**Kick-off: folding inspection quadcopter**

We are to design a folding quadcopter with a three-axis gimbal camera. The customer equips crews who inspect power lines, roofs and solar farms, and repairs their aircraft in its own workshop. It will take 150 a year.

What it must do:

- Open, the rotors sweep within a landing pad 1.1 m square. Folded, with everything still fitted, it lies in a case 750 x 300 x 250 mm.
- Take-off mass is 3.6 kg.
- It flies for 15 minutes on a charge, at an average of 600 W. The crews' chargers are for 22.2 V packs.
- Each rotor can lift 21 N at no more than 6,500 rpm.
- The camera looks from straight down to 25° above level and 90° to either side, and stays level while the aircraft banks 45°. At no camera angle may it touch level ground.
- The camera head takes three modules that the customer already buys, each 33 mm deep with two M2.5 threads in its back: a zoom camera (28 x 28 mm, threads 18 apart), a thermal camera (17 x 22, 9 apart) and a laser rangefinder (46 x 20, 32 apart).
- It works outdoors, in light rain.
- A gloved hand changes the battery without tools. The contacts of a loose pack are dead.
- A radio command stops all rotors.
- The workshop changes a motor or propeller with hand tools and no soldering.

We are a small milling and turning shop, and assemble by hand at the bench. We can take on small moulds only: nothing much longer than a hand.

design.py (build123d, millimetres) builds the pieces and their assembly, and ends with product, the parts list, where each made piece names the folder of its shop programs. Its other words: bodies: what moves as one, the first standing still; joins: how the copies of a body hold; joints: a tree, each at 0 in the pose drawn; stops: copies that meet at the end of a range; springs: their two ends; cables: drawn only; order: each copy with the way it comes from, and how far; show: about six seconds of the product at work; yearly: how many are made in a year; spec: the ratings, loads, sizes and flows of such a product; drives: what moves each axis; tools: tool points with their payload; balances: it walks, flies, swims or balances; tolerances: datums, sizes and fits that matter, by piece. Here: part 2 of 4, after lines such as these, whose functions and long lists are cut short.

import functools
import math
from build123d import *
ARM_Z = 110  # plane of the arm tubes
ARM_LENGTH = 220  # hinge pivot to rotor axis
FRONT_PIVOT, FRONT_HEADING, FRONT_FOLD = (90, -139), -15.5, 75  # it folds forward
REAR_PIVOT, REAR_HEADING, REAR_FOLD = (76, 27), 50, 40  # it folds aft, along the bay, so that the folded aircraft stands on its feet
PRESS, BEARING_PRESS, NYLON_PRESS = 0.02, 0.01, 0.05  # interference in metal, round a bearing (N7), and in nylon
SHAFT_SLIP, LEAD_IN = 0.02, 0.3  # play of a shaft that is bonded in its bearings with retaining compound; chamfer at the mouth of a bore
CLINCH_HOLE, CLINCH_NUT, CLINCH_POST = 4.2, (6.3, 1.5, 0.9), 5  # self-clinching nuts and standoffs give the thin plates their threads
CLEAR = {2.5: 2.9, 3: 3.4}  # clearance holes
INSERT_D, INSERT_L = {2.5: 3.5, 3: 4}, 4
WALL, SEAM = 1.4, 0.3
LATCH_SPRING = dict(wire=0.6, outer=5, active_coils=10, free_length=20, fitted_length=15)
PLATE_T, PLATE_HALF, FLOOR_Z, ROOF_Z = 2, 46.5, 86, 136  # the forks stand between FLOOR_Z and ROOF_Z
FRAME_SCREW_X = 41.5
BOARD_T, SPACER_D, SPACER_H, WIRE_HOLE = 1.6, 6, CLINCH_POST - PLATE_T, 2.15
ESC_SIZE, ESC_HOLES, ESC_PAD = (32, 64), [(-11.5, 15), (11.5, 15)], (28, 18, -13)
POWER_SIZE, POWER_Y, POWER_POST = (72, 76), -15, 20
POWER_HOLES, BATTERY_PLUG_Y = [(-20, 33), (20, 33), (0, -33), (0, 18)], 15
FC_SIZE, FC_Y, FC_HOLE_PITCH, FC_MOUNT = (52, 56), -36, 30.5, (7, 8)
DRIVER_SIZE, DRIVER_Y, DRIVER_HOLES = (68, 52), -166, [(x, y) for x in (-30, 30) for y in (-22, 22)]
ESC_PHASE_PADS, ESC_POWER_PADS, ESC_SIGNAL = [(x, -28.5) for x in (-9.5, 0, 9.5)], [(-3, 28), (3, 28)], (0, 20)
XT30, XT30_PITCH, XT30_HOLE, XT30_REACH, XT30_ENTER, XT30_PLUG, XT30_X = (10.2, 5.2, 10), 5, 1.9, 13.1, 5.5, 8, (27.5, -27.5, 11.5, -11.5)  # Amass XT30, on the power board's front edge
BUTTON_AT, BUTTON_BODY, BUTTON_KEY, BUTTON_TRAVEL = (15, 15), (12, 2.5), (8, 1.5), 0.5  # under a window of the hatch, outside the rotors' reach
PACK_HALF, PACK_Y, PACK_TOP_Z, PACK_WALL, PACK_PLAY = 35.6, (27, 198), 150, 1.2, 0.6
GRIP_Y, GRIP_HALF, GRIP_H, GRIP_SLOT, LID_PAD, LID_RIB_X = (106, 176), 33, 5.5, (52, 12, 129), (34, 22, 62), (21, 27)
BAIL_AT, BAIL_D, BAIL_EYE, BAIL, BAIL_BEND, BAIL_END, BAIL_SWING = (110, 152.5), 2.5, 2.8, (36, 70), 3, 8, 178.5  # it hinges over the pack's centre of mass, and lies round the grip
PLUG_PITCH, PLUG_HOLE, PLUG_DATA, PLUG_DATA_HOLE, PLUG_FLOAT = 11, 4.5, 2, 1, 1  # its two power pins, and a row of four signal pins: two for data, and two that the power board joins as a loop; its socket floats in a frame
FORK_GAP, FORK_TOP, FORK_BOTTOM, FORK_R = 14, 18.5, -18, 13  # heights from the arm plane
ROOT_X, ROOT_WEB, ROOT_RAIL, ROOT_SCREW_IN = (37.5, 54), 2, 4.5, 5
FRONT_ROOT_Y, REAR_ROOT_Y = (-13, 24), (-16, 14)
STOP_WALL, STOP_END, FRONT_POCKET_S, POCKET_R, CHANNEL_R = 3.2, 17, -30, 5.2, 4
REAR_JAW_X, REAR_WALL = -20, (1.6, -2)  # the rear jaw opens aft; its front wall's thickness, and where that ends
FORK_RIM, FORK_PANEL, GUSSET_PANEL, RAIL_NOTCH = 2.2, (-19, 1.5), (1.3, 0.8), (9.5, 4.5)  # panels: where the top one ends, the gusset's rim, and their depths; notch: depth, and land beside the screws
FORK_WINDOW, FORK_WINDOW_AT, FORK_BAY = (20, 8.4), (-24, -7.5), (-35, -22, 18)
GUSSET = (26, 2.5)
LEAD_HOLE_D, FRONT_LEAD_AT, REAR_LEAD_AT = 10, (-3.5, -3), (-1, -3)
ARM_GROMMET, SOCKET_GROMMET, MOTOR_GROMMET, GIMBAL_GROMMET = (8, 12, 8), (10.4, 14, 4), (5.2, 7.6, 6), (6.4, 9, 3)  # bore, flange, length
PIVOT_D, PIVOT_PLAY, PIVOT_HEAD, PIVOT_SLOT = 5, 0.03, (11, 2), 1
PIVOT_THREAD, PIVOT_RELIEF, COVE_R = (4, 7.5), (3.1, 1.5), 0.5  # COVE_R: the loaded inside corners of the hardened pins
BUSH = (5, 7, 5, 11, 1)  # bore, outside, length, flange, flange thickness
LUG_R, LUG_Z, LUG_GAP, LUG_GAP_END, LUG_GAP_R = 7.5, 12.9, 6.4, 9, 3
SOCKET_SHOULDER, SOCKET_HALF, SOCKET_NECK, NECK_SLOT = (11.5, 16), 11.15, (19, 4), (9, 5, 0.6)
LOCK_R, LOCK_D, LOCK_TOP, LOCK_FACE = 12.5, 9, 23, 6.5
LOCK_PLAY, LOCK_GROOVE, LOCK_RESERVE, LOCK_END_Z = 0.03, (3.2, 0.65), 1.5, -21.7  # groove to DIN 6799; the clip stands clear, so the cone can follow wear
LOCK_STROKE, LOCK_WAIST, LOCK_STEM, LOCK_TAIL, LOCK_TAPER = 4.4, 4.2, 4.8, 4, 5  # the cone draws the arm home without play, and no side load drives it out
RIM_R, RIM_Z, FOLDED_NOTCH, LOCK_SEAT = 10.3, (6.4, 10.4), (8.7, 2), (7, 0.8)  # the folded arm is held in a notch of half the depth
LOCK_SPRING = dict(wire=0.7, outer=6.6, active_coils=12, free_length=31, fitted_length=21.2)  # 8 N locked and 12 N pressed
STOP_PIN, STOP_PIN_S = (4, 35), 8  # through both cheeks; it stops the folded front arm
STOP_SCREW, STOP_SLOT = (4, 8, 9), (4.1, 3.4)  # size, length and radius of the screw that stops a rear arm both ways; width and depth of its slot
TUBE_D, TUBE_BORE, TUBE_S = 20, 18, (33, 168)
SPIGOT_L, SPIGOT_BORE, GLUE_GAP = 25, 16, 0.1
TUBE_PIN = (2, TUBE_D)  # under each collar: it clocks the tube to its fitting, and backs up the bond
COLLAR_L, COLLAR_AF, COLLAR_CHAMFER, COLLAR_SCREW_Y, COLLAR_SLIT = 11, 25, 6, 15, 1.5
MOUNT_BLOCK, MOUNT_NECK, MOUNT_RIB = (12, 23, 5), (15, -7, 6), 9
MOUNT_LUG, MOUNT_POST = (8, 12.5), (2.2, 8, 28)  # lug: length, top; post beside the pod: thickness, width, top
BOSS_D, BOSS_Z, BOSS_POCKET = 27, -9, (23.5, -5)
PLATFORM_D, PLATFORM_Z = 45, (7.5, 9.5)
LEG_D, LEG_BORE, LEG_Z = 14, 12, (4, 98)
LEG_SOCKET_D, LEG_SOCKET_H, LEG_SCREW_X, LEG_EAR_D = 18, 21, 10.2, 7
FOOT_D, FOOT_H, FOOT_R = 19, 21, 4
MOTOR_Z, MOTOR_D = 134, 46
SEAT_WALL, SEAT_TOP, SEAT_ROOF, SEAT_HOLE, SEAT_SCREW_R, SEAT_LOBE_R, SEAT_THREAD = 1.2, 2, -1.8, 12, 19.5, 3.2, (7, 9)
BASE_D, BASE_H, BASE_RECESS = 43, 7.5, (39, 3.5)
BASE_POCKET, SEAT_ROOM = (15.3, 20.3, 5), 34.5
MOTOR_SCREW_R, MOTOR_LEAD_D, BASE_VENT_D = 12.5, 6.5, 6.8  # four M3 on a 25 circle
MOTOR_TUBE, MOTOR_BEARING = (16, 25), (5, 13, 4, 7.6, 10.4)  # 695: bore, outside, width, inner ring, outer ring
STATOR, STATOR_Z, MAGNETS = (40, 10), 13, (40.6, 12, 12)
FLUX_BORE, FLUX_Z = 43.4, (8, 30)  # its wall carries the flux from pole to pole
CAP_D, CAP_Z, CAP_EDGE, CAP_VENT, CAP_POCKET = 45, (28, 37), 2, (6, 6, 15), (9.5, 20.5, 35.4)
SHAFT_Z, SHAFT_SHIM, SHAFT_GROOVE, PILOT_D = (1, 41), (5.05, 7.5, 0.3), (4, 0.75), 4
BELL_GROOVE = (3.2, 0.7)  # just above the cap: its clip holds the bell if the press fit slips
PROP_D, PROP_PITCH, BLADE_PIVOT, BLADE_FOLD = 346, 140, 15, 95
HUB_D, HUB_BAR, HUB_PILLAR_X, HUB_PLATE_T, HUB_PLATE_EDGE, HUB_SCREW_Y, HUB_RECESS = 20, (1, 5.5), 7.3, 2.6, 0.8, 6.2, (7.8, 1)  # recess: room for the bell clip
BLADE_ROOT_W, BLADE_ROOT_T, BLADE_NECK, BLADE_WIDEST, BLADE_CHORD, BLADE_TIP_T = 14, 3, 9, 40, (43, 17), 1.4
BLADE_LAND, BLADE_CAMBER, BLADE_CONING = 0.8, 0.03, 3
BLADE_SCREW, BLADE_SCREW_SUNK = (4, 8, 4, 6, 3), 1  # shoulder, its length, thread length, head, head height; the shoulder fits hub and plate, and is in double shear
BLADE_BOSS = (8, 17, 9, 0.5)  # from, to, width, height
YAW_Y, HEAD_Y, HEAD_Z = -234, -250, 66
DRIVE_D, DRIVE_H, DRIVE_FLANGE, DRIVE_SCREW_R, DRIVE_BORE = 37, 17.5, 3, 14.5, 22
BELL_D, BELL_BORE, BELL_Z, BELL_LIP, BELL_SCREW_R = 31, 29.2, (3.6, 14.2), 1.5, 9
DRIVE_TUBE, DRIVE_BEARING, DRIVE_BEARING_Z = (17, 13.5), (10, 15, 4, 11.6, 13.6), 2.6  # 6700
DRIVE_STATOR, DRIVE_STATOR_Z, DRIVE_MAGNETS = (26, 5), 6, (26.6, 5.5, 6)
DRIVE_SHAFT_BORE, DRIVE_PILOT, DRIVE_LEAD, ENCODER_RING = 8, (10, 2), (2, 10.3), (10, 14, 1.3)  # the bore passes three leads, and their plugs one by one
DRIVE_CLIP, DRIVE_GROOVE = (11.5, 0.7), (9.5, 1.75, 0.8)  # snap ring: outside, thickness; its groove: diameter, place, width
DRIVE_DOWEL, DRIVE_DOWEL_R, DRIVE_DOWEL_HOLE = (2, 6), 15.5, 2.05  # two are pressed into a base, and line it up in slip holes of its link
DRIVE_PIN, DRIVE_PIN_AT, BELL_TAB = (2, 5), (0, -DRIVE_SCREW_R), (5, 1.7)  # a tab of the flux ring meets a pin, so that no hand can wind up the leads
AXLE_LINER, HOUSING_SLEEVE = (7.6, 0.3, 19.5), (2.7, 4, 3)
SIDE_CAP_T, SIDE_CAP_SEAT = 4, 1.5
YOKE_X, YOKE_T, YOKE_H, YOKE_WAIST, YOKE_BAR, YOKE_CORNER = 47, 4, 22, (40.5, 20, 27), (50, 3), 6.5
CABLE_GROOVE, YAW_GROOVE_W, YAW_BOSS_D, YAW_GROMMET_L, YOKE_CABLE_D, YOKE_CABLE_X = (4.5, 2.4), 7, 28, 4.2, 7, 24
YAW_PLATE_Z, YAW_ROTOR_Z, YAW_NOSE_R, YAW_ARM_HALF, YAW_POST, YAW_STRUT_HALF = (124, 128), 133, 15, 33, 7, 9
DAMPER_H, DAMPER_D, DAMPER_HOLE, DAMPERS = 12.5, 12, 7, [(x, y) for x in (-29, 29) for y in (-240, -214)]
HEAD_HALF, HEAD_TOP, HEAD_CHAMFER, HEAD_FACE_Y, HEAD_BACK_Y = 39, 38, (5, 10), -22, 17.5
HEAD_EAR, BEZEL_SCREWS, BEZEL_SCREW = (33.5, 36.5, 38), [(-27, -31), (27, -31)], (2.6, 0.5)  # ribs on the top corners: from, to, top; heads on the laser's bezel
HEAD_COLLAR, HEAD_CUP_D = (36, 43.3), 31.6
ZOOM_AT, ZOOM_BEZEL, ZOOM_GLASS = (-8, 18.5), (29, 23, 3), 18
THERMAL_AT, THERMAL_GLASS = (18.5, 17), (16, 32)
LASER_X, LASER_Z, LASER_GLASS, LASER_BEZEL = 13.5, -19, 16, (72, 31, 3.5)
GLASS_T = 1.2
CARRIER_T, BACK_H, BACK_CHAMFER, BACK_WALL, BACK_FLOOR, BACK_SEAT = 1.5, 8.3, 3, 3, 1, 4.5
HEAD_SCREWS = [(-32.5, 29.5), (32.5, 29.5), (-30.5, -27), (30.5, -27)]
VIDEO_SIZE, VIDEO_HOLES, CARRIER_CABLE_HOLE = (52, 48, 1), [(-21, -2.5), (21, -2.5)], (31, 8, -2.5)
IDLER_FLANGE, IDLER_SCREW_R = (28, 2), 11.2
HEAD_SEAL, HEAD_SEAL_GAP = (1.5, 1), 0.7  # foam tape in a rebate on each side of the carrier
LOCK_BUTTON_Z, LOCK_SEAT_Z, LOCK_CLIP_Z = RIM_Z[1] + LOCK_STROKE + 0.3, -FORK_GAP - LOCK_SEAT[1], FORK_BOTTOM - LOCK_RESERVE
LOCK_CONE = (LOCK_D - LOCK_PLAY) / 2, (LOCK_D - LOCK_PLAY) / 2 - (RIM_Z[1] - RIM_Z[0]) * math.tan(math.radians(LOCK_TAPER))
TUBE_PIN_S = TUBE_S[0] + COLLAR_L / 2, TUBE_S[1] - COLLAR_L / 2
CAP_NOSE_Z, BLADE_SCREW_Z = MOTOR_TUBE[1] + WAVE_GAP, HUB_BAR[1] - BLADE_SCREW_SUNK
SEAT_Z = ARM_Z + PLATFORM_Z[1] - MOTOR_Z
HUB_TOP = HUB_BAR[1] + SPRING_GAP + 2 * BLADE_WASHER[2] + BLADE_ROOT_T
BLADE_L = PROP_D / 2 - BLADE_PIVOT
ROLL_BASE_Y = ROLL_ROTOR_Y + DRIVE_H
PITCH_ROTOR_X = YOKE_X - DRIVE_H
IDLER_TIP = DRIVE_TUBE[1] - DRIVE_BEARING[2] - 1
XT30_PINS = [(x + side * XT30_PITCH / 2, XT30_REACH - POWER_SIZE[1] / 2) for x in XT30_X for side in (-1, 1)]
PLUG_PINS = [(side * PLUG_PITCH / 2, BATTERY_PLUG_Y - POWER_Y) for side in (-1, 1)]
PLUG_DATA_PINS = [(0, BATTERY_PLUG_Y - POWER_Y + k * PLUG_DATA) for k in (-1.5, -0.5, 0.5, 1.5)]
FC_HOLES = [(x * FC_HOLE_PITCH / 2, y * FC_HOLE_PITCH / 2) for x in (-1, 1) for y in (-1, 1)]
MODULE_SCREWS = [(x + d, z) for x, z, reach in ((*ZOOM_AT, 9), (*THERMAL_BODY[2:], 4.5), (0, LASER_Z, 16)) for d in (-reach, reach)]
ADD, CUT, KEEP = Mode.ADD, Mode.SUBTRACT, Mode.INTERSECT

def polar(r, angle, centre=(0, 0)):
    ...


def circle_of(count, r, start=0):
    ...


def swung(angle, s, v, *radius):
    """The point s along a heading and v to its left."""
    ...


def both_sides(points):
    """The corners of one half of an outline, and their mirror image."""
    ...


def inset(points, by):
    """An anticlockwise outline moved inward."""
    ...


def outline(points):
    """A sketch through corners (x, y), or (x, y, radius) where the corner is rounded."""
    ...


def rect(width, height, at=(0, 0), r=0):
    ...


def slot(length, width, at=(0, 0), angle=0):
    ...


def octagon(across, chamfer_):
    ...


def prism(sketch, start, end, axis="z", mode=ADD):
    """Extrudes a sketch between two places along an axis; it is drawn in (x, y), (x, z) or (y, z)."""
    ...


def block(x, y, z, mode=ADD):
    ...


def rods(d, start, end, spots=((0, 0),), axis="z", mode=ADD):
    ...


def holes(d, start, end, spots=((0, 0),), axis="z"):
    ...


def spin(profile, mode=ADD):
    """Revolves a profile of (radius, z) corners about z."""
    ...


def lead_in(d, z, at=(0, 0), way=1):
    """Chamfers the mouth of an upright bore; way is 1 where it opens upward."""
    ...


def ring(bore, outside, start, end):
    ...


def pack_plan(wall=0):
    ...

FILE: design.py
def make_battery_lid():
    length, middle, top = GRIP_Y[1] - GRIP_Y[0], (0, sum(GRIP_Y) / 2), PACK_TOP_Z + GRIP_H
    with BuildPart() as part:
        prism(pack_plan(), PACK_TOP_Z - PACK_WALL, PACK_TOP_Z)
        prism(rect(2 * GRIP_HALF, length, middle, 3), PACK_TOP_Z, top)
        prism(rect(2 * (GRIP_HALF - PACK_WALL), length - 2 * PACK_WALL, middle, 1.4), PACK_TOP_Z - PACK_WALL, top - PACK_WALL, mode=CUT)
        prism(rect(GRIP_SLOT[0] + 2 * PACK_WALL, GRIP_SLOT[1] + 2 * PACK_WALL, (0, GRIP_SLOT[2]), 3.6), PACK_TOP_Z - PACK_WALL, top)
        prism(rect(*GRIP_SLOT[:2], (0, GRIP_SLOT[2]), 2), PACK_TOP_Z - 0.4, top, mode=CUT)
        prism(rect(*LID_PAD[:2], (0, LID_PAD[2]), 2), PACK_TOP_Z, PACK_TOP_Z + 2.5)
        prism(rect(LID_PAD[0] - 4, LID_PAD[1] - 4, (0, LID_PAD[2]), 1), PACK_TOP_Z, PACK_TOP_Z + 2.5, mode=CUT)
        for x in LID_RIB_X:
            for side in (-1, 1):
                block((side * (x - 0.8), side * (x + 0.8)), (PACK_Y[0] + 6, GRIP_Y[0] + 0.5), (PACK_TOP_Z, PACK_TOP_Z + 3))
        for side in (-1, 1):  # eyes and rests of the bail
            block((side * (BAIL[0] - BAIL_END - 2), side * (GRIP_HALF - 1)), (GRIP_Y[0] + 1, BAIL_AT[0] + 4), (PACK_TOP_Z - PACK_WALL, top))
            holes(BAIL_EYE, side * (BAIL[0] - BAIL_END - 0.5), side * GRIP_HALF, [BAIL_AT], "x")
            prism(rect(4, 4, (side * LID_RIB_X[1], BAIL_AT[0] + BAIL[1])), PACK_TOP_Z, BAIL_AT[1] - BAIL_D / 2)
        prism(rect(6, 1.5, BUTTON_AT), PACK_TOP_Z - PACK_WALL, PACK_TOP_Z, mode=CUT)  # for the button's tail
        prism(rect(2 * (PACK_HALF - 6), 1.2, (0, PACK_Y[1] - PACK_WALL - 0.9)), PACK_TOP_Z - PACK_WALL - 1.2, PACK_TOP_Z - PACK_WALL)  # locating lip
    return part.part


def make_battery_bail():
    """About its hinge, lying aft."""
    (half, reach), end = BAIL, BAIL[0] - BAIL_END
    with BuildPart() as part:
        with BuildLine() as path:
            FilletPolyline((end, 0), (half, 0), (half, reach), (-half, reach), (-half, 0), (-end, 0), radius=BAIL_BEND)
        with BuildSketch(Plane.YZ.offset(end)):
            Circle(BAIL_D / 2)
        sweep(path=path.line)
    return part.part


# ================================================================ Arm hinge: built about the pivot, on the arm plane
STOP_V, STOP_SCREW_AT = SOCKET_HALF + 0.05, polar(STOP_SCREW[2], REAR_HEADING + REAR_FOLD / 2)
STOP_PIN_Z, SOCKET_MOUTH = FORK_BOTTOM + STOP_PIN[1], 2 * LUG_GAP - 0.8
STOP_PIN_AT = swung(FRONT_HEADING - FRONT_FOLD, STOP_PIN_S, -LUG_R - STOP_PIN[0] / 2 - 0.05)
FORK_ROOT_Z = FLOOR_Z - ARM_Z, ROOF_Z - ARM_Z


def fork_sizes(front):
    """Pivot, heading, the root's span in x and y, and the place of the lead's hole."""
    pivot, heading, root_y, lead = (FRONT_PIVOT, FRONT_HEADING, FRONT_ROOT_Y, FRONT_LEAD_AT) if front else (REAR_PIVOT, REAR_HEADING, REAR_ROOT_Y, REAR_LEAD_AT)
    return pivot, heading, (ROOT_X[0] - pivot[0], ROOT_X[1] - pivot[0]), root_y, lead


@functools.cache
def fork(front):
    pivot, heading, (x0, x1), (y0, y1), lead = fork_sizes(front)
    (z0, z1), lock, (notch, land) = FORK_ROOT_Z, polar(-LOCK_R, heading), RAIL_NOTCH
    if front:
        cheek = [(FORK_R - 1, y0, FORK_R - 2), swung(heading, STOP_END, STOP_V + STOP_WALL, 1), (x1, y1)]
    else:
        cheek = [(FORK_R, y0, REAR_WALL[1] + 1 - y0), (FORK_R, y1, FORK_R)]
    with BuildPart() as part:
        prism(outline([(x0, y0), *cheek, (x0, y1)]), FORK_BOTTOM, FORK_TOP)
        block((x0, x1), (y0, y1), (z0, z1))
        prism(outline([(x0 - 1, z0 + ROOT_RAIL), (x1 - ROOT_WEB, z0 + ROOT_RAIL, CHANNEL_R), (x1 - ROOT_WEB, z1 - ROOT_RAIL, CHANNEL_R), (x0 - 1, z1 - ROOT_RAIL)]), y0, y1, "y", CUT)
        prism(rect(2 * notch, y1 - y0 - 2 * (ROOT_SCREW_IN + land), (x0, (y0 + y1) / 2), POCKET_R), z0, z1, mode=CUT)
        if front:
            with BuildPart(mode=Mode.PRIVATE) as jaw:
                prism(rect(60, 2 * FORK_GAP, (FRONT_POCKET_S + 30, 0), POCKET_R), -40, STOP_V, "y")
            add(jaw.part.rotate(Axis.Z, heading), mode=CUT)
            prism(rect(FORK_BAY[1] - FORK_BAY[0], 2 * FORK_GAP, (sum(FORK_BAY[:2]) / 2, 0), POCKET_R), y0, FORK_BAY[2], "y", CUT)
            prism(slot(*FORK_WINDOW, FORK_WINDOW_AT), 0, y1, "y", CUT)
            tip, back, (end, deep), (rim, sunk) = x1 + GUSSET[0], y0 + GUSSET[1], FORK_PANEL, GUSSET_PANEL
            with BuildPart() as gusset:
                prism(outline([(x1 - 1, y0), (tip, y0), (tip, back), (x1, back, POCKET_R), (x1, y1), (x1 - 1, y1)]), z0, FORK_BOTTOM)
                prism(outline([(x1, FORK_BOTTOM), (x1, z0), (tip, FORK_BOTTOM)]), y0, y1, "y", KEEP)
            prism(outline(inset([(x1, z0, rim + 1.1), (tip, FORK_BOTTOM - 1, rim + 1.1), (tip, -FORK_GAP, rim + 1.1), (x1, -FORK_GAP, rim + 1.1)], rim)), y0, y0 + sunk, "y", CUT)
            flank = y1 + (end - x1) * math.tan(math.radians(heading))
            prism(outline(inset([(*p, FORK_RIM + 3.2) for p in ((x1, y0), (end + FORK_RIM, y0), (end + FORK_RIM, flank), (x1, y1))], FORK_RIM)), FORK_TOP - deep, FORK_TOP, mode=CUT)
            holes(STOP_PIN[0] - PRESS, FORK_BOTTOM, STOP_PIN_Z, [STOP_PIN_AT])
            holes(STOP_PIN[0] - 0.2, FORK_BOTTOM, STOP_PIN_Z + 0.6, [STOP_PIN_AT])  # room for the reamer
        else:
            for start, floor in ((REAR_JAW_X, y0 + REAR_WALL[0]), (REAR_WALL[1], y0)):
                prism(rect(60, 2 * FORK_GAP, (start + 30, 0), POCKET_R), floor, y1, "y", CUT)
            holes(STOP_SCREW[0], FORK_BOTTOM, -FORK_GAP, [STOP_SCREW_AT])
        holes(LEAD_HOLE_D, x0, x1 + 12, [lead], "x")
        holes(PIVOT_D, FORK_BOTTOM, FORK_TOP)
        holes(LOCK_D, FORK_GAP, FORK_TOP, [lock])
        holes(LOCK_SEAT[0], LOCK_SEAT_Z, -FORK_GAP, [lock])
        holes(LOCK_TAIL, FORK_BOTTOM, -FORK_GAP, [lock])
        lead_in(PIVOT_D, FORK_TOP)
        lead_in(LOCK_D, FORK_TOP, lock)
        holes(3, z0, z1, [(FRAME_SCREW_X - pivot[0], y) for y in (y0 + ROOT_SCREW_IN, y1 - ROOT_SCREW_IN)])
    return part.part


def other_hand(shape, plane=Plane.YZ):
    with BuildPart() as part:
        add(shape)
        mirror(about=plane, mode=Mode.REPLACE)
    return part.part


def make_front_left_fork():
    return fork(True)


def make_front_right_fork():
    return other_hand(fork(True))


def make_rear_left_fork():
    return fork(False)


def make_rear_right_fork():
    return other_hand(fork(False))


def spigot(shoulder, way):
    """The hollow end that is bonded and pinned in an arm tube."""
    r, end = (TUBE_BORE - GLUE_GAP) / 2, shoulder + way * SPIGOT_L
    revolve(outline([(shoulder, 0), (end, 0), (end, r - 0.4), (end - way * 0.4, r), (shoulder, r)]), Axis.X)
    holes(TUBE_PIN[0], -TUBE_D, TUBE_D, [(shoulder + way * COLLAR_L / 2, 0)])


def folded_notches(fold):
    """One for a left arm and one for a right."""
    return [polar(-LOCK_R, side * fold) for side in (-1, 1)]


def root_socket(front):
    s0, s1 = SOCKET_SHOULDER
    with BuildPart() as part:
        half = [(-LUG_R, -LUG_R, LUG_R), (s0, -LUG_R, 3.2), (s0, -SOCKET_HALF), (s1, -SOCKET_HALF)]
        prism(outline([*half, *[(p[0], -p[1], *p[2:]) for p in reversed(half)]]), -LUG_Z, LUG_Z)
        rods(2 * RIM_R, *RIM_Z)  # the lock's rim and its notches
        with Locations((-LOCK_R, 0, sum(RIM_Z) / 2)):
            Cone(*LOCK_CONE, RIM_Z[1] - RIM_Z[0], mode=CUT)
        holes(FOLDED_NOTCH[0], RIM_Z[0], RIM_Z[0] + FOLDED_NOTCH[1], folded_notches(FRONT_FOLD if front else REAR_FOLD))
        if not front:
            with BuildSketch() as way:
                SlotArc(Edge.make_circle(STOP_SCREW[2], start_angle=-REAR_FOLD / 2, end_angle=REAR_FOLD / 2), STOP_SLOT[0])
            prism(way.sketch, -LUG_Z, STOP_SLOT[1] - LUG_Z, mode=CUT)
        prism(outline(octagon(*SOCKET_NECK)), s1, TUBE_S[0], "x")
        spigot(TUBE_S[0], 1)
        prism(rect(30, 2 * LUG_GAP, (LUG_GAP_END - 15, 0), LUG_GAP_R), -20, 20, "y", CUT)
        prism(slot(*NECK_SLOT[:2], ((s1 + TUBE_S[0]) / 2 + 1, 0)), SOCKET_NECK[0] / 2 - NECK_SLOT[2], 20, mode=CUT)
        holes(SPIGOT_BORE, s0 + 1, TUBE_S[0] + SPIGOT_L, axis="x")
        holes(SOCKET_MOUTH, 0, s1, axis="x")
        holes(BUSH[1], -LUG_Z, LUG_Z)
        for way in (-1, 1):
            lead_in(BUSH[1], way * LUG_Z, way=way)
    return part.part


def make_front_root_socket():
    return root_socket(True)


def make_rear_root_socket():
    return root_socket(False)


def make_pivot_bolt():
    r, (head, high), (thread, length), (neck, relief) = (PIVOT_D - PIVOT_PLAY) / 2, PIVOT_HEAD, PIVOT_THREAD, PIVOT_RELIEF
    z, top = FORK_BOTTOM + relief, FORK_TOP + high
    with BuildPart() as part:
        spin([(0, z - length), (thread / 2 - 0.5, z - length), (thread / 2, z - length + 0.5), (thread / 2, z - relief), (neck / 2, z - relief), (neck / 2, z), (r - 0.2, z), (r, z + 0.2),
              (r, FORK_TOP - relief), (r - COVE_R, FORK_TOP - relief, COVE_R), (r - COVE_R, FORK_TOP, COVE_R), (head / 2, FORK_TOP), (head / 2, top - 0.6), (head / 2 - 0.6, top), (0, top)])
        block((-head, head), (-PIVOT_SLOT / 2, PIVOT_SLOT / 2), (top - PIVOT_SLOT, top), CUT)
    return part.part


def make_lock_pin():
    (r, narrow), waist, stem, tail, (groove, width) = LOCK_CONE, LOCK_WAIST / 2, LOCK_STEM / 2, (LOCK_TAIL - LOCK_PLAY) / 2, LOCK_GROOVE
    (low, high), shoulder, end, clip = RIM_Z, LOCK_SEAT_Z + LOCK_STROKE, LOCK_END_Z, LOCK_CLIP_Z
    with BuildPart() as part:
        spin([(0, end), (tail - 0.3, end), (tail, end + 0.3), (tail, clip - width), (groove / 2, clip - width), (groove / 2, clip), (tail, clip), (tail, shoulder), (stem, shoulder), (stem, low),
              (r, low), (narrow, high), (waist, high, COVE_R), (waist, LOCK_BUTTON_Z, COVE_R), (r, LOCK_BUTTON_Z), (r, LOCK_TOP - r + LOCK_FACE / 2), (LOCK_FACE / 2, LOCK_TOP), (0, LOCK_TOP)])
    return part.part


def coil(wire, outer, fitted_length, **_):
    return ring(outer - 2 * wire, outer, 0, fitted_length)


def make_lock_spring():
    return coil(**LOCK_SPRING)


def make_latch_spring():
    return coil(**LATCH_SPRING)


# ================================================================ Arm and leg
def make_tube_collar():
    h, ear, lug = COLLAR_AF / 2, COLLAR_AF / 2 - COLLAR_CHAMFER, COLLAR_SCREW_Y + 3
    with BuildPart() as part:
        prism(outline([(ear, -h, 2), (h, -ear, 3.2), (lug, -ear, 1), (lug, ear, 1), (h, ear, 3.2), (ear, h, 2), (-ear, h, 2), (-h, ear, 2), (-h, -ear, 2), (-ear, -h, 2)]), -COLLAR_L / 2, COLLAR_L / 2, "x")
        holes(TUBE_D + 0.05, -COLLAR_L, COLLAR_L, axis="x")
        block((-COLLAR_L, COLLAR_L), (0, lug), (-COLLAR_SLIT / 2, COLLAR_SLIT / 2), CUT)
        holes(TUBE_PIN[0] + 0.2, 0, h)  # the tube's cross pin is driven through it
        holes(5, ear, h, [(0, COLLAR_SCREW_Y)])
        holes(CLEAR[2.5], 0, ear, [(0, COLLAR_SCREW_Y)])
        holes(2.5, -h, 0, [(0, COLLAR_SCREW_Y)])
    return part.part


SEAT_SCREWS = circle_of(4, SEAT_SCREW_R, 45)
MOTOR_SCREWS = circle_of(4, MOTOR_SCREW_R, 45)
MOTOR_VENTS = circle_of(4, MOTOR_SCREW_R)  # one takes the wires, and the others let in air
LEG_SCREWS = circle_of(2, LEG_SCREW_X)


def stem(d, width, end):
    """A disc on a stem that flares into a wall at x = end."""
    flare = width / 2 + 3.3
    with BuildSketch() as plan:
        Circle(d / 2)
        add(outline([(0, -width / 2), (0, width / 2), (end, width / 2, 3.2), (end, flare), (end - 1, flare), (end - 1, -flare), (end, -flare), (end, -width / 2, 3.2)]))
        fillet(plan.vertices().filter_by(lambda v: abs(math.hypot(v.X, v.Y) - d / 2) < 0.01 and abs(v.Y) > 1), 3.2)
    return plan.sketch


def make_motor_mount():
    """About the rotor's axis, on the arm plane; the tube lies toward -x."""
    face = TUBE_S[1] - ARM_LENGTH
    neck, (width, z0, z1) = face + MOUNT_BLOCK[0], MOUNT_NECK
    below, above = stem(BOSS_D, width, neck), stem(PLATFORM_D, MOUNT_RIB, neck)
    with BuildPart() as part:
        prism(below, z0, z1)
        prism(below & above, z1, PLATFORM_Z[0])
        prism(above, *PLATFORM_Z)
        rods(BOSS_D, BOSS_Z, PLATFORM_Z[0])
        prism(outline(octagon(*MOUNT_BLOCK[1:])), face, neck, "x")
        block((neck, neck + MOUNT_LUG[0]), (-MOUNT_RIB / 2, MOUNT_RIB / 2), (PLATFORM_Z[1], MOUNT_LUG[1]))
        prism(rect(*MOUNT_POST[:2], (-(MOTOR_D + MOUNT_POST[0]) / 2 - SEAM, 0), 0.8), PLATFORM_Z[1], MOUNT_POST[2])
        spigot(face, -1)
        holes(SPIGOT_BORE, face - SPIGOT_L, neck - 2, axis="x")
        holes(LEAD_HOLE_D, face, 0, axis="x")
        holes(BOSS_POCKET[0], BOSS_POCKET[1], PLATFORM_Z[1])
        holes(10, BOSS_Z, 0)  # drains the pod through the leg
        holes(2.5, BOSS_Z, BOSS_POCKET[1], LEG_SCREWS)
        holes(CLEAR[2.5], *PLATFORM_Z, SEAT_SCREWS)
    return part.part


def make_leg_socket():
    """Its top face lies on z = 0."""
    with BuildPart() as part:
        with BuildSketch() as plan:
            Circle(LEG_SOCKET_D / 2)
            with Locations(*LEG_SCREWS):
                Circle(LEG_EAR_D / 2)
            fillet(plan.vertices().filter_by(lambda v: abs(v.Y) > 1), 4)
        prism(plan.sketch, -LEG_SOCKET_H, 0)
        holes(LEG_D + GLUE_GAP, -LEG_SOCKET_H, LEG_Z[1] - ARM_Z - BOSS_Z)
        holes(10, -LEG_SOCKET_H, 0)
        holes(CLEAR[2.5], -LEG_SOCKET_H, 0, LEG_SCREWS)
    return part.part


def make_foot():
    r, draft = FOOT_D / 2, FOOT_H * math.tan(math.radians(1))
    with BuildPart() as part:
        spin([(1.5, 0), (r - draft, 0, FOOT_R), (r, FOOT_H), (LEG_D / 2 + 0.5, FOOT_H), (LEG_D / 2, FOOT_H - 1), (LEG_D / 2 - 0.2, LEG_Z[0]), (1.6, LEG_Z[0])])
    return part.part


# ================================================================ Lift motor
def make_motor_seat():
    r, (pilot, high) = MOTOR_D / 2, BASE_RECESS
    with BuildPart() as part:
        spin([(0, SEAT_Z), (r - 0.4, SEAT_Z), (r, SEAT_Z + 0.4), (r, -0.6), (r - 0.4, -0.2), (pilot / 2 - 0.04, -0.2), (pilot / 2 - 0.04, high - 0.6), (pilot / 2 - 0.64, high), (0, high)])
        with BuildSketch() as room:
            Circle(r - SEAT_WALL)
            with Locations(*circle_of(4, SEAT_SCREW_R + 0.8, 45)):
                Circle(SEAT_LOBE_R, mode=CUT)
            fillet(room.vertices().filter_by(lambda v: abs(math.hypot(v.X, v.Y) - r + SEAT_WALL) < 0.01 and abs(v.Y) > 1), 3.2)
        prism(room.sketch, SEAT_Z, SEAT_ROOF, mode=CUT)
        holes(SEAT_ROOM, SEAT_Z, high - SEAT_TOP)
        holes(SEAT_HOLE, 0, high)
        holes(CLEAR[3], 0, high, MOTOR_SCREWS)
        holes(MOTOR_LEAD_D, 0, high, MOTOR_VENTS)
        holes(2.5, SEAT_Z, SEAT_Z + SEAT_THREAD[0], SEAT_SCREWS)
        holes(2.05, SEAT_Z, SEAT_Z + SEAT_THREAD[1], SEAT_SCREWS)
    return part.part


def make_motor_base():
    r, (pilot, low), (tube, top), (_, outside, width, _, land) = BASE_D / 2, BASE_RECESS, MOTOR_TUBE, MOTOR_BEARING
    seat, land, tube = (outside - BEARING_PRESS) / 2, land / 2 + 0.3, (tube - 0.06) / 2
    with BuildPart() as part:
        spin([(pilot / 2, 0), (r, 0), (r, BASE_H - 0.5), (r - 0.5, BASE_H), (tube + 1, BASE_H), (tube + 1, STATOR_Z), (tube, STATOR_Z), (tube, top - 0.3), (tube - 0.3, top), (seat + 0.3, top), (seat, top - 0.3),
              (seat, top - width), (land, top - width), (land, low + width), (seat, low + width), (seat, low + 0.3), (seat + 0.3, low), (pilot / 2, low)])
        add(ring(2 * BASE_POCKET[0], 2 * BASE_POCKET[1], BASE_POCKET[2], BASE_H), mode=CUT)
        holes(3, low, BASE_H, MOTOR_SCREWS)
        holes(BASE_VENT_D, low, BASE_H, MOTOR_VENTS)
    return part.part


def make_flux_ring():
    r, bore, (z0, z1) = MOTOR_D / 2, FLUX_BORE / 2, FLUX_Z
    with BuildPart() as part:
        spin([(bore, z0), (r - 0.3, z0), (r, z0 + 0.3), (r, z1 - 0.3), (r - 0.3, z1), (bore, z1)])
    return part.part


def make_bell_cap():
    r, lip, (z0, z1), (inner, outer, roof) = CAP_D / 2, FLUX_BORE / 2 - 0.025, CAP_Z, CAP_POCKET
    nose = MOTOR_BEARING[3] / 2 - 0.1
    with BuildPart() as part:
        spin([(PILOT_D / 2, CAP_NOSE_Z), (nose, CAP_NOSE_Z), (nose, z0), (lip - 0.3, z0), (lip, z0 + 0.3), (lip, FLUX_Z[1]), (r, FLUX_Z[1]), (r, z1 - CAP_EDGE), (r - CAP_EDGE, z1), (PILOT_D / 2, z1)])
        spin([(inner, z0), (outer, z0), (outer, roof), (inner, roof)], CUT)
        holes(CAP_VENT[1], z0, z1, circle_of(CAP_VENT[0], CAP_VENT[2]))
        holes(3, z0, z1, circle_of(2, HUB_SCREW_Y, 90))
    return part.part


def make_motor_shaft():
    """The cap is pressed down to its shoulder; it then slides through both bearings."""
    r, pilot, (z0, z1), clip = (MOTOR_BEARING[0] - SHAFT_SLIP) / 2, (PILOT_D + PRESS) / 2, SHAFT_Z, BASE_RECESS[1] - SHAFT_SHIM[2]
    (groove, width), (neck, room), cap = SHAFT_GROOVE, BELL_GROOVE, CAP_Z[1]
    with BuildPart() as part:
        spin([(0, z0), (r - 0.3, z0), (r, z0 + 0.3), (r, clip - width), (groove / 2, clip - width), (groove / 2, clip), (r, clip), (r, CAP_NOSE_Z), (pilot, CAP_NOSE_Z), (pilot, cap), (neck / 2, cap), (neck / 2, cap + room), (pilot, cap + room), (pilot, z1 - 0.4), (pilot - 0.4, z1), (0, z1)])
    return part.part


# ================================================================ Propeller
HUB_SCREWS = circle_of(2, HUB_SCREW_Y, 90)
BLADE_PIVOTS = circle_of(2, BLADE_PIVOT)


def hub_plan():
    with BuildSketch() as plan:
        Circle(HUB_D / 2)
        SlotCenterToCenter(2 * BLADE_PIVOT, BLADE_ROOT_W)
        fillet(plan.vertices().filter_by(lambda v: abs(math.hypot(v.X, v.Y) - HUB_D / 2) < 0.01 and abs(v.Y) > 1), 4.2)
    return plan.sketch


def make_propeller_hub():
    with BuildPart() as part:
        rods(HUB_D, 0, HUB_TOP)
        prism(hub_plan(), *HUB_BAR)
        for side in (-1, 1):
            block((side * HUB_PILLAR_X, side * HUB_D), (-HUB_D, HUB_D), (HUB_BAR[1], HUB_TOP), CUT)
        holes(PILOT_D + 0.1, 0, HUB_TOP)
        holes(HUB_RECESS[0], 0, HUB_RECESS[1])
        holes(CLEAR[3], 0, HUB_TOP, HUB_SCREWS)
        holes(3, *HUB_BAR, BLADE_PIVOTS)
        holes(BLADE_SCREW[0], BLADE_SCREW_Z, HUB_BAR[1], BLADE_PIVOTS)
    return part.part


def make_hub_plate():
    with BuildPart() as part:
        prism(hub_plan(), 0, HUB_PLATE_T)
        chamfer(part.edges().group_by(Axis.Z)[-1], HUB_PLATE_EDGE)
        holes(CLEAR[3], 0, HUB_PLATE_T, HUB_SCREWS)
        holes(BLADE_SCREW[0], 0, HUB_PLATE_T, BLADE_PIVOTS)
        holes(BLADE_SCREW[3] + 0.5, HUB_PLATE_T - BLADE_SCREW_SUNK, HUB_PLATE_T, BLADE_PIVOTS)
    return part.part


def blade_rows():
    """Two runs of stations, root to widest and widest to tip: x, half the chord, slope, thickness, land, camber, rise."""
    def row(x, chord, share):
        thick = BLADE_ROOT_T + (BLADE_TIP_T - BLADE_ROOT_T) * (x - BLADE_NECK) / (BLADE_L - BLADE_NECK)
        slope = share * PROP_PITCH / (2 * math.pi * (x + BLADE_PIVOT))
        return x, chord / 2, slope, thick, BLADE_ROOT_T + (BLADE_LAND - BLADE_ROOT_T) * min(1.5 * share, 1), share * BLADE_CAMBER * chord, BLADE_CONING * (x - BLADE_NECK) / (BLADE_L - BLADE_NECK)
    root = [row(BLADE_NECK + (BLADE_WIDEST - BLADE_NECK) * k / 4, BLADE_ROOT_W + (BLADE_CHORD[0] - BLADE_ROOT_W) * wide, share) for k, (wide, share) in enumerate(((0, 0), (0.17, 0.17), (0.55, 0.5), (0.92, 0.83), (1, 1)))]
    return root, [row(BLADE_WIDEST + (BLADE_L - BLADE_WIDEST) * k / 5, BLADE_CHORD[0] + (BLADE_CHORD[1] - BLADE_CHORD[0]) * k / 5, 1) for k in range(6)]


def blade_line(row, face):
    """Points across a station, on its upper face (1), its lower face (-1) or its mean line (0). The leading edge is at +y."""
    x, half, slope, thick, land, camber, rise = row
    return [Vector(x, u * half, rise + u * half * slope + camber * (1 - u * u) + face * (land + (thick - land) * (1 - u * u) * (1 + 0.3 * u)) / 2) for u in (-1, -0.5, 0, 0.5, 1)]

@functools.cache
def make_anticlockwise_blade():
    """About its pivot, along +x."""
    with BuildPart() as part:
        prism(outline([(-BLADE_ROOT_W / 2, -BLADE_ROOT_W / 2, BLADE_ROOT_W / 2), (BLADE_NECK, -BLADE_ROOT_W / 2), (BLADE_NECK, BLADE_ROOT_W / 2), (-BLADE_ROOT_W / 2, BLADE_ROOT_W / 2, BLADE_ROOT_W / 2)]), -BLADE_ROOT_T / 2, BLADE_ROOT_T / 2)
        for run in blade_rows():
            sections = []
            for row in run:
                upper, lower = blade_line(row, 1), blade_line(row, -1)
                sections.append(Face(Wire([Edge.make_spline(upper, parameters=range(5)), Edge.make_line(upper[-1], lower[-1]), Edge.make_spline(lower[::-1], parameters=range(5)), Edge.make_line(lower[0], upper[0])])))
            loft(sections)
        start, end, width, high = BLADE_BOSS
        prism(rect(end - start, width, ((start + end) / 2, 0), width / 3), 0.5, BLADE_ROOT_T / 2 + high)
        holes(BLADE_SCREW[0] + 0.2, -BLADE_ROOT_T, BLADE_ROOT_T)
    return part.part


def make_clockwise_blade():
    return other_hand(make_anticlockwise_blade(), Plane.XZ)


# ================================================================ Gimbal drive: z runs from the base's outer face to the rotor's
DRIVE_SCREWS = circle_of(4, DRIVE_SCREW_R, 45)
BELL_SCREWS = circle_of(3, BELL_SCREW_R, 270)
IDLER_SCREWS = circle_of(3, IDLER_SCREW_R, 90)
DRIVE_DOWELS, YOKE_DOWELS = circle_of(2, DRIVE_DOWEL_R), circle_of(2, DRIVE_DOWEL_R, 90)


def make_gimbal_motor_base():
    r, (tube, top), (_, outside, width, _, land), low = DRIVE_D / 2, DRIVE_TUBE, DRIVE_BEARING, DRIVE_BEARING_Z
    seat, land, tube, room = (outside - BEARING_PRESS) / 2, land / 2 + 0.1, (tube - 0.06) / 2, outside / 2 + LEAD_IN
    with BuildPart() as part:
        spin([(room, 0), (r - 0.4, 0), (r, 0.4), (r, DRIVE_FLANGE), (tube + 0.7, DRIVE_FLANGE), (tube + 0.7, DRIVE_STATOR_Z), (tube, DRIVE_STATOR_Z), (tube, top), (seat + LEAD_IN, top), (seat, top - LEAD_IN),
              (seat, top - width), (land, top - width), (land, low + width), (seat, low + width), (seat, low), (room, low - LEAD_IN)])
        holes(2.5, 0, DRIVE_FLANGE, DRIVE_SCREWS)
        holes(DRIVE_LEAD[0], 0, DRIVE_FLANGE, [(0, DRIVE_LEAD[1])])
        holes(DRIVE_PIN[0], 0, DRIVE_FLANGE, [DRIVE_PIN_AT, *DRIVE_DOWELS])  # H7 for m6 pins
    return part.part


def make_gimbal_motor_bell():
    """Bell and hollow shaft in one: the shaft slides through both bearings up to its shoulder."""
    r, lip, floor, bore, pilot = BELL_D / 2, BELL_BORE / 2 - 0.025, BELL_Z[1], DRIVE_SHAFT_BORE / 2, (DRIVE_PILOT[0] - SHAFT_SLIP) / 2
    shaft, shoulder, tip, end, (groove, at, width) = (DRIVE_BEARING[0] - SHAFT_SLIP) / 2, DRIVE_BEARING[3] / 2 - 0.1, AXLE_LINER[1], DRIVE_H + DRIVE_PILOT[1], DRIVE_GROOVE
    with BuildPart() as part:
        spin([(bore, tip), (shaft - LEAD_IN, tip), (shaft, tip + LEAD_IN), (shaft, at), (groove / 2, at), (groove / 2, at + width), (shaft, at + width), (shaft, DRIVE_TUBE[1]), (shoulder, DRIVE_TUBE[1]), (shoulder, floor),
              (lip - LEAD_IN, floor), (lip, floor + LEAD_IN), (lip, floor + BELL_LIP), (r, floor + BELL_LIP), (r, DRIVE_H - 0.4), (r - 0.4, DRIVE_H), (pilot, DRIVE_H), (pilot, end - LEAD_IN), (pilot - LEAD_IN, end), (bore, end)])
        holes(2.5, floor, DRIVE_H, BELL_SCREWS)
    return part.part


def make_gimbal_flux_ring():
    """The steel behind the magnets."""
    z0 = BELL_Z[0]
    with BuildPart() as part:
        add(ring(BELL_BORE, BELL_D, z0, BELL_Z[1] + BELL_LIP))
        prism(outline(both_sides([(BELL_D, -BELL_D), (BELL_D, BELL_D), (BELL_TAB[0] / 2, BELL_D), (BELL_TAB[0] / 2, 0)])), z0, z0 + BELL_TAB[1], mode=CUT)
    return part.part


def make_idler_axle():
    """It stands where a bell would, and floats in the inner bearing of a motor base."""
    (d, t), r, bore, tip = IDLER_FLANGE, DRIVE_BEARING[0] / 2 - 0.025, DRIVE_SHAFT_BORE / 2, IDLER_TIP
    pilot, end = (DRIVE_PILOT[0] - SHAFT_SLIP) / 2, DRIVE_H + DRIVE_PILOT[1]
    with BuildPart() as part:
        spin([(bore, tip), (r - 0.4, tip), (r, tip + 0.4), (r, DRIVE_H - t), (d / 2, DRIVE_H - t), (d / 2, DRIVE_H), (pilot, DRIVE_H), (pilot, end - 0.3), (pilot - 0.3, end), (bore, end)])
        holes(CLEAR[2.5], DRIVE_H - t, DRIVE_H, IDLER_SCREWS)
    return part.part


def make_side_cap():
    """Its seat lies on z = 0, its crown toward +z."""
    r, pilot = DRIVE_D / 2, DRIVE_BORE / 2
    with BuildPart() as part:
        spin([(0, SIDE_CAP_T - 1), (pilot, SIDE_CAP_T - 1), (pilot, 0), (r, 0), (r, SIDE_CAP_T - 0.8), (r - 0.8, SIDE_CAP_T), (0, SIDE_CAP_T)])
        holes(CLEAR[2.5], 0, SIDE_CAP_T, DRIVE_SCREWS)
        holes(5, SIDE_CAP_SEAT, SIDE_CAP_T, DRIVE_SCREWS)
    return part.part


# ================================================================ Gimbal links
def make_damper_plate():
    """About the yaw axis."""
    spots = [(x, y - YAW_Y) for x, y in DAMPERS]
    (x, y0), (_, y1) = spots[2:]
    with BuildPart() as part:
        prism(outline(both_sides([(10, -DRIVE_D / 2, 6), (18, y0 - 7, 4), (x + 7, y0 - 7, 6), (x + 7, y1 + 7, 6), (x - 8, y1 + 7, 6), (10, DRIVE_D / 2 + 6, 6)])), 0, PLATE_T)
        holes(DRIVE_BORE, 0, PLATE_T)
        holes(CLEAR[2.5], 0, PLATE_T, DRIVE_SCREWS)
        holes(DAMPER_HOLE, 0, PLATE_T, spots)
    return part.part


def make_yaw_arm():
    """About the yaw axis, with z = 0 on the roll axis."""
    y0, (z0, z1), r = ROLL_BASE_Y - YAW_Y, [z - HEAD_Z for z in YAW_PLATE_Z], DRIVE_D / 2
    y1, rotor, inner = y0 + YOKE_T, YAW_ROTOR_Z - HEAD_Z, YAW_ARM_HALF - YAW_POST
    with BuildPart() as part:
        prism(outline(both_sides([(YAW_NOSE_R, -YAW_NOSE_R, YAW_NOSE_R), (YAW_NOSE_R, 22, 10), (YAW_ARM_HALF, y0 - 10, 8), (YAW_ARM_HALF, y1)])), z0, z1)
        rods(YAW_BOSS_D, z1, rotor)
        prism(outline(both_sides([(r, -r, r), (r, 3, 6), (YAW_ARM_HALF, 14, 6), (YAW_ARM_HALF, z0)])), y0, y1, "y")
        for side in (-1, 1):
            prism(outline([(side * inner, 17, 3.2), (side * inner, z0 - 5, 3.2), (side * YAW_STRUT_HALF, z0 - 5, 3.2), (side * YAW_STRUT_HALF, 21, 3.2)]), y0, y1, "y", CUT)
        prism(outline(both_sides([(9, 23, 4.2), (inner, y0 - 9, 3.2), (inner, y0 - 3, 3.2)])), z0, z1, mode=CUT)
        holes(DRIVE_BORE, y0, y1, axis="y")
        holes(CLEAR[2.5], y0, y1, DRIVE_SCREWS, "y")
        holes(DRIVE_DOWEL_HOLE, y0, y1, DRIVE_DOWELS, "y")
        block((-YAW_GROOVE_W / 2, YAW_GROOVE_W / 2), (y1 - CABLE_GROOVE[1], y1), (0, z0 - 8), CUT)
        prism(slot(14, YAW_GROOVE_W, (0, z0 - 7), 90), y0, y1, "y", CUT)
        prism(slot(22, YAW_GROOVE_W, (0, 10), 90), z0, z0 + CABLE_GROOVE[1], mode=CUT)
        holes(GIMBAL_GROMMET[1] + 1, z0, z0 + CABLE_GROOVE[1])
        holes(YOKE_CABLE_D, z0, rotor)
        holes(DRIVE_PILOT[0], rotor - DRIVE_PILOT[1] - 0.4, rotor)
        holes(CLEAR[2.5], z0, rotor, BELL_SCREWS)
        holes(5, z0, rotor - 3, BELL_SCREWS)
    return part.part


def make_yoke():
    """About the crossing of the roll and pitch axes."""
    (waist, y0, y1), (bar, thick), r, t = YOKE_WAIST, YOKE_BAR, DRIVE_D / 2, YOKE_T
    inner = [(YOKE_X, -r), (YOKE_X, y0 + 1.2, 6.2), (waist, y1, 4), (waist, bar - YOKE_CORNER, 6.2), (waist - YOKE_CORNER, bar, 6.2)]
    outer = [(waist - YOKE_CORNER + 2, bar + thick, 8), (waist + t, bar - YOKE_CORNER + 1, 8), (waist + t, y1 + 1.5, 6.2), (YOKE_X + t, y0 + 1.5, 4), (YOKE_X + t, -r)]
    with BuildPart() as part:
        prism(outline(both_sides([*outer, *inner][::-1])), -r, r)
        with BuildSketch() as side_view:
            Circle(r)
            Rectangle(bar + thick, YOKE_H, align=(Align.MIN, Align.CENTER))
            fillet(side_view.vertices().filter_by_position(Axis.X, 1, r), 4.2)
        prism(side_view.sketch, -60, 60, "x", KEEP)
        holes(DRIVE_BORE, -60, 60, axis="x")
        holes(CLEAR[2.5], -60, 60, DRIVE_SCREWS, "x")
        holes(DRIVE_DOWEL_HOLE, -60, 60, YOKE_DOWELS, "x")
        for side in (-1, 1):
            block((side * (YOKE_X + t - CABLE_GROOVE[1]), side * 60), (0, y1), (-CABLE_GROOVE[0] / 2, CABLE_GROOVE[0] / 2), CUT)
        holes(DRIVE_PILOT[0], bar, bar + thick, axis="y")
        holes(CLEAR[2.5], bar, bar + thick, YOKE_BAR_SCREWS, "y")
        holes(YOKE_CABLE_D, bar, bar + thick, YOKE_CABLE_HOLES, "y")
    return part.part


YOKE_BAR_SCREWS = circle_of(3, BELL_SCREW_R)
YOKE_CABLE_HOLES = circle_of(2, YOKE_CABLE_X)


def head_plan(by=0):
    top, low = HEAD_CHAMFER
    corners = [(HEAD_HALF - low, -HEAD_TOP, 5), (HEAD_HALF, low - HEAD_TOP, 5), (HEAD_HALF, HEAD_TOP - top, 4), (HEAD_HALF - top, HEAD_TOP, 4)]
    return inset(both_sides(corners), by)


def seal_plan(beyond=0):
    with BuildSketch() as plan:
        add(outline(head_plan(-beyond)))
        add(outline(head_plan(HEAD_SEAL[0])), mode=CUT)
    return plan.sketch


LASER_LENSES = [(-LASER_X, LASER_Z), (LASER_X, LASER_Z)]


def make_camera_housing():
    face, (bezel_w, bezel_h, proud), bezel_at = HEAD_FACE_Y, LASER_BEZEL, (0, LASER_Z - 1.5)
    with BuildPart() as part:
        loft([Plane.XZ.offset(-y) * outline(head_plan(by)).face() for y, by in ((face, 3), (face + 3, 0), (HEAD_BACK_Y, 0))], ruled=True)
        prism(outline(head_plan(WALL)), face + 3, HEAD_BACK_Y, "y", CUT)
        loft([Plane.XZ.offset(-y) * rect(bezel_w - 2 * by, bezel_h - 2 * by, bezel_at, 12 - by).face() for y, by in ((face - proud, 1.5), (face + 2, 0))], ruled=True)
        prism(rect(bezel_w - 9, bezel_h - 8, (0, LASER_Z), 9), face - proud, face - 1.5, "y", CUT)
        rods(ZOOM_BEZEL[0], face - ZOOM_BEZEL[2], face, [ZOOM_AT], "y")
        loft([Plane.XZ.offset(-y) * rect(d, d, ZOOM_AT, d / 2).face() for y, d in ((face - ZOOM_BEZEL[2], ZOOM_BEZEL[1] + 2), (face - 0.5, ZOOM_GLASS + 2))], mode=CUT)
        for glass, spots, y in ((ZOOM_GLASS, [ZOOM_AT], face - 0.5), (LASER_GLASS, LASER_LENSES, face - 1.5)):
            holes(glass + 0.6, y, y + GLASS_T, spots, "y")
            holes(glass - 3, y, face + 3, spots, "y")
        prism(rect(THERMAL_GLASS[0] + 0.6, THERMAL_GLASS[1] + 0.6, THERMAL_AT, 1.3), face - 1, face + GLASS_T, "y", CUT)
        prism(rect(THERMAL_GLASS[0] - 3, THERMAL_GLASS[1] - 4, THERMAL_AT, 1), face, face + 3, "y", CUT)
        rods(BEZEL_SCREW[0], face - proud - BEZEL_SCREW[1], face, BEZEL_SCREWS, "y")
        for side, wall in ((1, 3), (-1, INSERT_L + 0.5)):
            inner, outer, top = HEAD_EAR
            prism(outline([(side * inner, top - 1), (side * inner, top), (side * (outer - 1), top), (side * outer, top - 1), (side * outer, top - 3)]), face + 6, HEAD_BACK_Y - 2, "y")
            rods(HEAD_COLLAR[0], side * (HEAD_HALF - 1), side * HEAD_COLLAR[1], axis="x")
            rods(HEAD_CUP_D + 2 * WALL, side * (PITCH_ROTOR_X - wall), side * HEAD_HALF, axis="x")
            holes(HEAD_CUP_D, side * PITCH_ROTOR_X, side * HEAD_COLLAR[1], axis="x")
        block((-HEAD_HALF - SEAM, HEAD_HALF + SEAM), (HEAD_BACK_Y, HEAD_TOP), (-HEAD_TOP, HEAD_TOP), CUT)
        holes(DRIVE_PILOT[0], -HEAD_HALF, HEAD_HALF, axis="x")  # both pilots are reamed in one pass
        holes(HOUSING_SLEEVE[1] - NYLON_PRESS, 0, HEAD_HALF, BELL_SCREWS, "x")
        holes(5, -HEAD_HALF, 0, BELL_SCREWS, "x")  # for the driver
        holes(INSERT_D[2.5], -HEAD_HALF, 0, IDLER_SCREWS, "x")
        for x, z in HEAD_SCREWS:
            rods(7.4, HEAD_BACK_Y - 9, HEAD_BACK_Y, [(x, z)], "y")
            block((x, math.copysign(HEAD_HALF - 0.8, x)), (HEAD_BACK_Y - 9, HEAD_BACK_Y), (z - 1.2, z + 1.2))
        holes(INSERT_D[2.5], HEAD_BACK_Y - 7, HEAD_BACK_Y, HEAD_SCREWS, "y")
        prism(seal_plan(SEAM), HEAD_BACK_Y - HEAD_SEAL_GAP, HEAD_BACK_Y, "y", CUT)
    return part.part


def make_sensor_carrier():
    """Drawn flat: its y is the head's z."""
    with BuildPart() as part:
        prism(outline(head_plan()), 0, CARRIER_T)
        prism(slot(*CARRIER_CABLE_HOLE[:2], (0, CARRIER_CABLE_HOLE[2])), 0, CARRIER_T, mode=CUT)
        for side in (-1, 1):
            prism(rect(9, 44, (side * 31.5, 1), 3), 0, CARRIER_T, mode=CUT)
        holes(CLEAR[2.5], 0, CARRIER_T, HEAD_SCREWS + MODULE_SCREWS)
        holes(CLINCH_HOLE, 0, CARRIER_T, VIDEO_HOLES)
    return part.part


def make_camera_back():
    """Drawn with its rim on z = 0 and its crown up: its y is the head's z."""
    with BuildPart() as part:
        prism(outline(head_plan()), 0, BACK_H)
        chamfer(part.edges().group_by(Axis.Z)[-1], BACK_CHAMFER)
        (x, top), (low_x, low) = HEAD_SCREWS[1], HEAD_SCREWS[3]
        side, end = HEAD_HALF - BACK_WALL, HEAD_TOP - BACK_WALL
        prism(outline(both_sides([(low_x - 4, -end, 3.2), (low_x - 4, low + 4, 3.6), (side, low + 4, 3.2), (side, top - 4, 3.2), (x - 4, top - 4, 3.6), (x - 4, end, 3.2)])), 0, BACK_H - BACK_FLOOR, mode=CUT)
        holes(CLEAR[2.5], 0, BACK_H, HEAD_SCREWS)
        holes(5, BACK_SEAT, BACK_H, HEAD_SCREWS)
        prism(seal_plan(SEAM), 0, HEAD_SEAL_GAP, mode=CUT)
    return part.part


# ================================================================ Circuit boards, bare
def board(size, spots, *pads):
    """pads: (diameter, places) of the holes for heavy wires and pins."""
    with BuildPart() as part:
        prism(rect(*size, r=2), 0, BOARD_T)
        for d, places in ((3.2, spots), *pads):
            holes(d, 0, BOARD_T, places)
    return part.part


def make_speed_controller():
    return board(ESC_SIZE, ESC_HOLES, (WIRE_HOLE, ESC_PHASE_PADS + ESC_POWER_PADS))


def make_power_board():
    return board(POWER_SIZE, POWER_HOLES, (PLUG_HOLE, PLUG_PINS), (PLUG_DATA_HOLE, PLUG_DATA_PINS), (XT30_HOLE, XT30_PINS))


def make_flight_controller():
    return board(FC_SIZE, FC_HOLES)


def make_gimbal_driver():
    return board(DRIVER_SIZE, DRIVER_HOLES)


# ================================================================ Bought parts
def hexagon(across):
    return outline(circle_of(6, across / math.sqrt(3)))


@functools.cache
def cap_screw(d, length):  # ISO 4762
    head, key = {2.5: (4.5, 2), 3: (5.5, 2.5)}[d]
    with BuildPart() as part:
        spin([(0, -length), (0.38 * d, -length), (d / 2, 0.12 * d - length), (d / 2, 0), (head / 2, 0), (head / 2, 0.9 * d), (head / 2 - 0.1 * d, d), (0, d)])
        prism(hexagon(key), 0.45 * d, d, mode=CUT)
    return part.part


def button_screw(d, length):  # ISO 7380
    head, high, key = {2.5: (4.7, 1.4, 1.5), 3: (5.7, 1.65, 2), 4: (7.6, 2.2, 2.5)}[d]
    with BuildPart() as part:
        spin([(0, -length), (0.38 * d, -length), (d / 2, 0.12 * d - length), (d / 2, 0), (head / 2, 0), (head / 2, 0.15 * high), (0.35 * head, 0.75 * high, 1.5), (0.21 * head, high), (0, high)])
        prism(hexagon(key), 0.4 * high, high, mode=CUT)
    return part.part


def make_blade_screw():
    d, length, thread, head, high = BLADE_SCREW[0] - SHAFT_SLIP, *BLADE_SCREW[1:]
    with BuildPart() as part:
        spin([(0, -thread), (1.2, -thread), (1.5, 0.3 - thread), (1.5, 0), (d / 2, 0), (d / 2, length), (head / 2, length), (head / 2, length + high - 0.3), (head / 2 - 0.3, length + high), (0, length + high)])
        prism(hexagon(2), length + high - 1.5, length + high, mode=CUT)
    return part.part


def make_pivot_nut():  # ISO 10511 M4
    with BuildPart() as part:
        prism(hexagon(7), 0, 3.2)
        rods(6.4, 3.2, 5)
        holes(4, 0, 5)
    return part.part


def e_clip(groove, outside, thick):  # DIN 6799
    with BuildPart() as part:
        add(ring(groove, outside, 0, thick))
        block((0, outside), (-0.42 * groove, 0.42 * groove), (0, thick), CUT)
    return part.part


def dowel(d, length):  # ISO 2338
    with BuildPart() as part:
        spin([(0, 0), (d / 2 - 0.3, 0), (d / 2, 0.3), (d / 2, length - 0.3), (d / 2 - 0.3, length), (0, length)])
    return part.part


def knurled_pin(d, length):
    """Its straight knurl is drawn as it lies in the hole."""
    with BuildPart() as part:
        add(dowel(d, length))
        holes(0.3, 0.75 * length, length, circle_of(12, d / 2))
    return part.part


def bowed_washer(bore, outside, thick, gap):
    """Bowed as it sits."""
    with BuildPart() as part:
        with BuildSketch() as bow:
            with BuildLine():
                arcs = [ThreePointArc((-outside / 2, z), (0, z + gap - thick), (outside / 2, z)) for z in (0, thick)]
                for end in (0, 1):
                    Line(arcs[0] @ end, arcs[1] @ end)
            make_face()
        prism(bow.sketch, -outside, outside, "y")
        add(ring(bore, outside - 0.05, 0, 2 * gap), mode=KEEP)
    return part.part


def make_arm_tube():
    with BuildPart() as part:
        rods(TUBE_D, *TUBE_S, axis="x")
        holes(TUBE_BORE, *TUBE_S, axis="x")
        holes(TUBE_PIN[0], -TUBE_D, TUBE_D, [(s, 0) for s in TUBE_PIN_S])
    return part.part


def make_gimbal_clip():
    (outside, thick), (groove, at, _) = DRIVE_CLIP, DRIVE_GROOVE
    with BuildPart() as part:
        add(ring(groove, outside, at, at + thick))
        block((0, outside), (-1, 1), (at, at + thick), CUT)
    return part.part


def make_clinch_nut():
    body, high, shank = CLINCH_NUT
    with BuildPart() as part:
        spin([(1.5, -shank), (CLINCH_HOLE / 2, -shank), (CLINCH_HOLE / 2, 0), (body / 2, 0), (body / 2, high), (1.5, high)])
    return part.part


def make_head_seal():
    with BuildPart() as part:
        prism(seal_plan(), 0, HEAD_SEAL[1])
    return part.part


def heat_set_insert(d):
    return ring(d, INSERT_D[d], -INSERT_L, 0)


def make_hinge_bush():
    bore, outside, length, flange, thick = BUSH
    with BuildPart() as part:
        spin([(bore / 2, thick - length), (outside / 2 - 0.3, thick - length), (outside / 2, thick - length + 0.5), (outside / 2, 0), (flange / 2, 0), (flange / 2, thick - 0.6), (flange / 2 - 1, thick), (bore / 2 + LEAD_IN, thick), (bore / 2, thick - LEAD_IN)])
    return part.part


def bearing_rings(bore, outside, width, inner, _):
    """The inner ring, and the outer ring with its balls and shields."""
    r, edge = outside / 2, 0.2
    with BuildPart() as inside:
        spin([(bore / 2 + edge, 0), (inner / 2, 0), (inner / 2, width), (bore / 2 + edge, width), (bore / 2, width - edge), (bore / 2, edge)])
    with BuildPart() as around:
        spin([(inner / 2 + 0.2, 0), (r - edge, 0), (r, edge), (r, width - edge), (r - edge, width), (inner / 2 + 0.2, width)])
    return inside.part, around.part
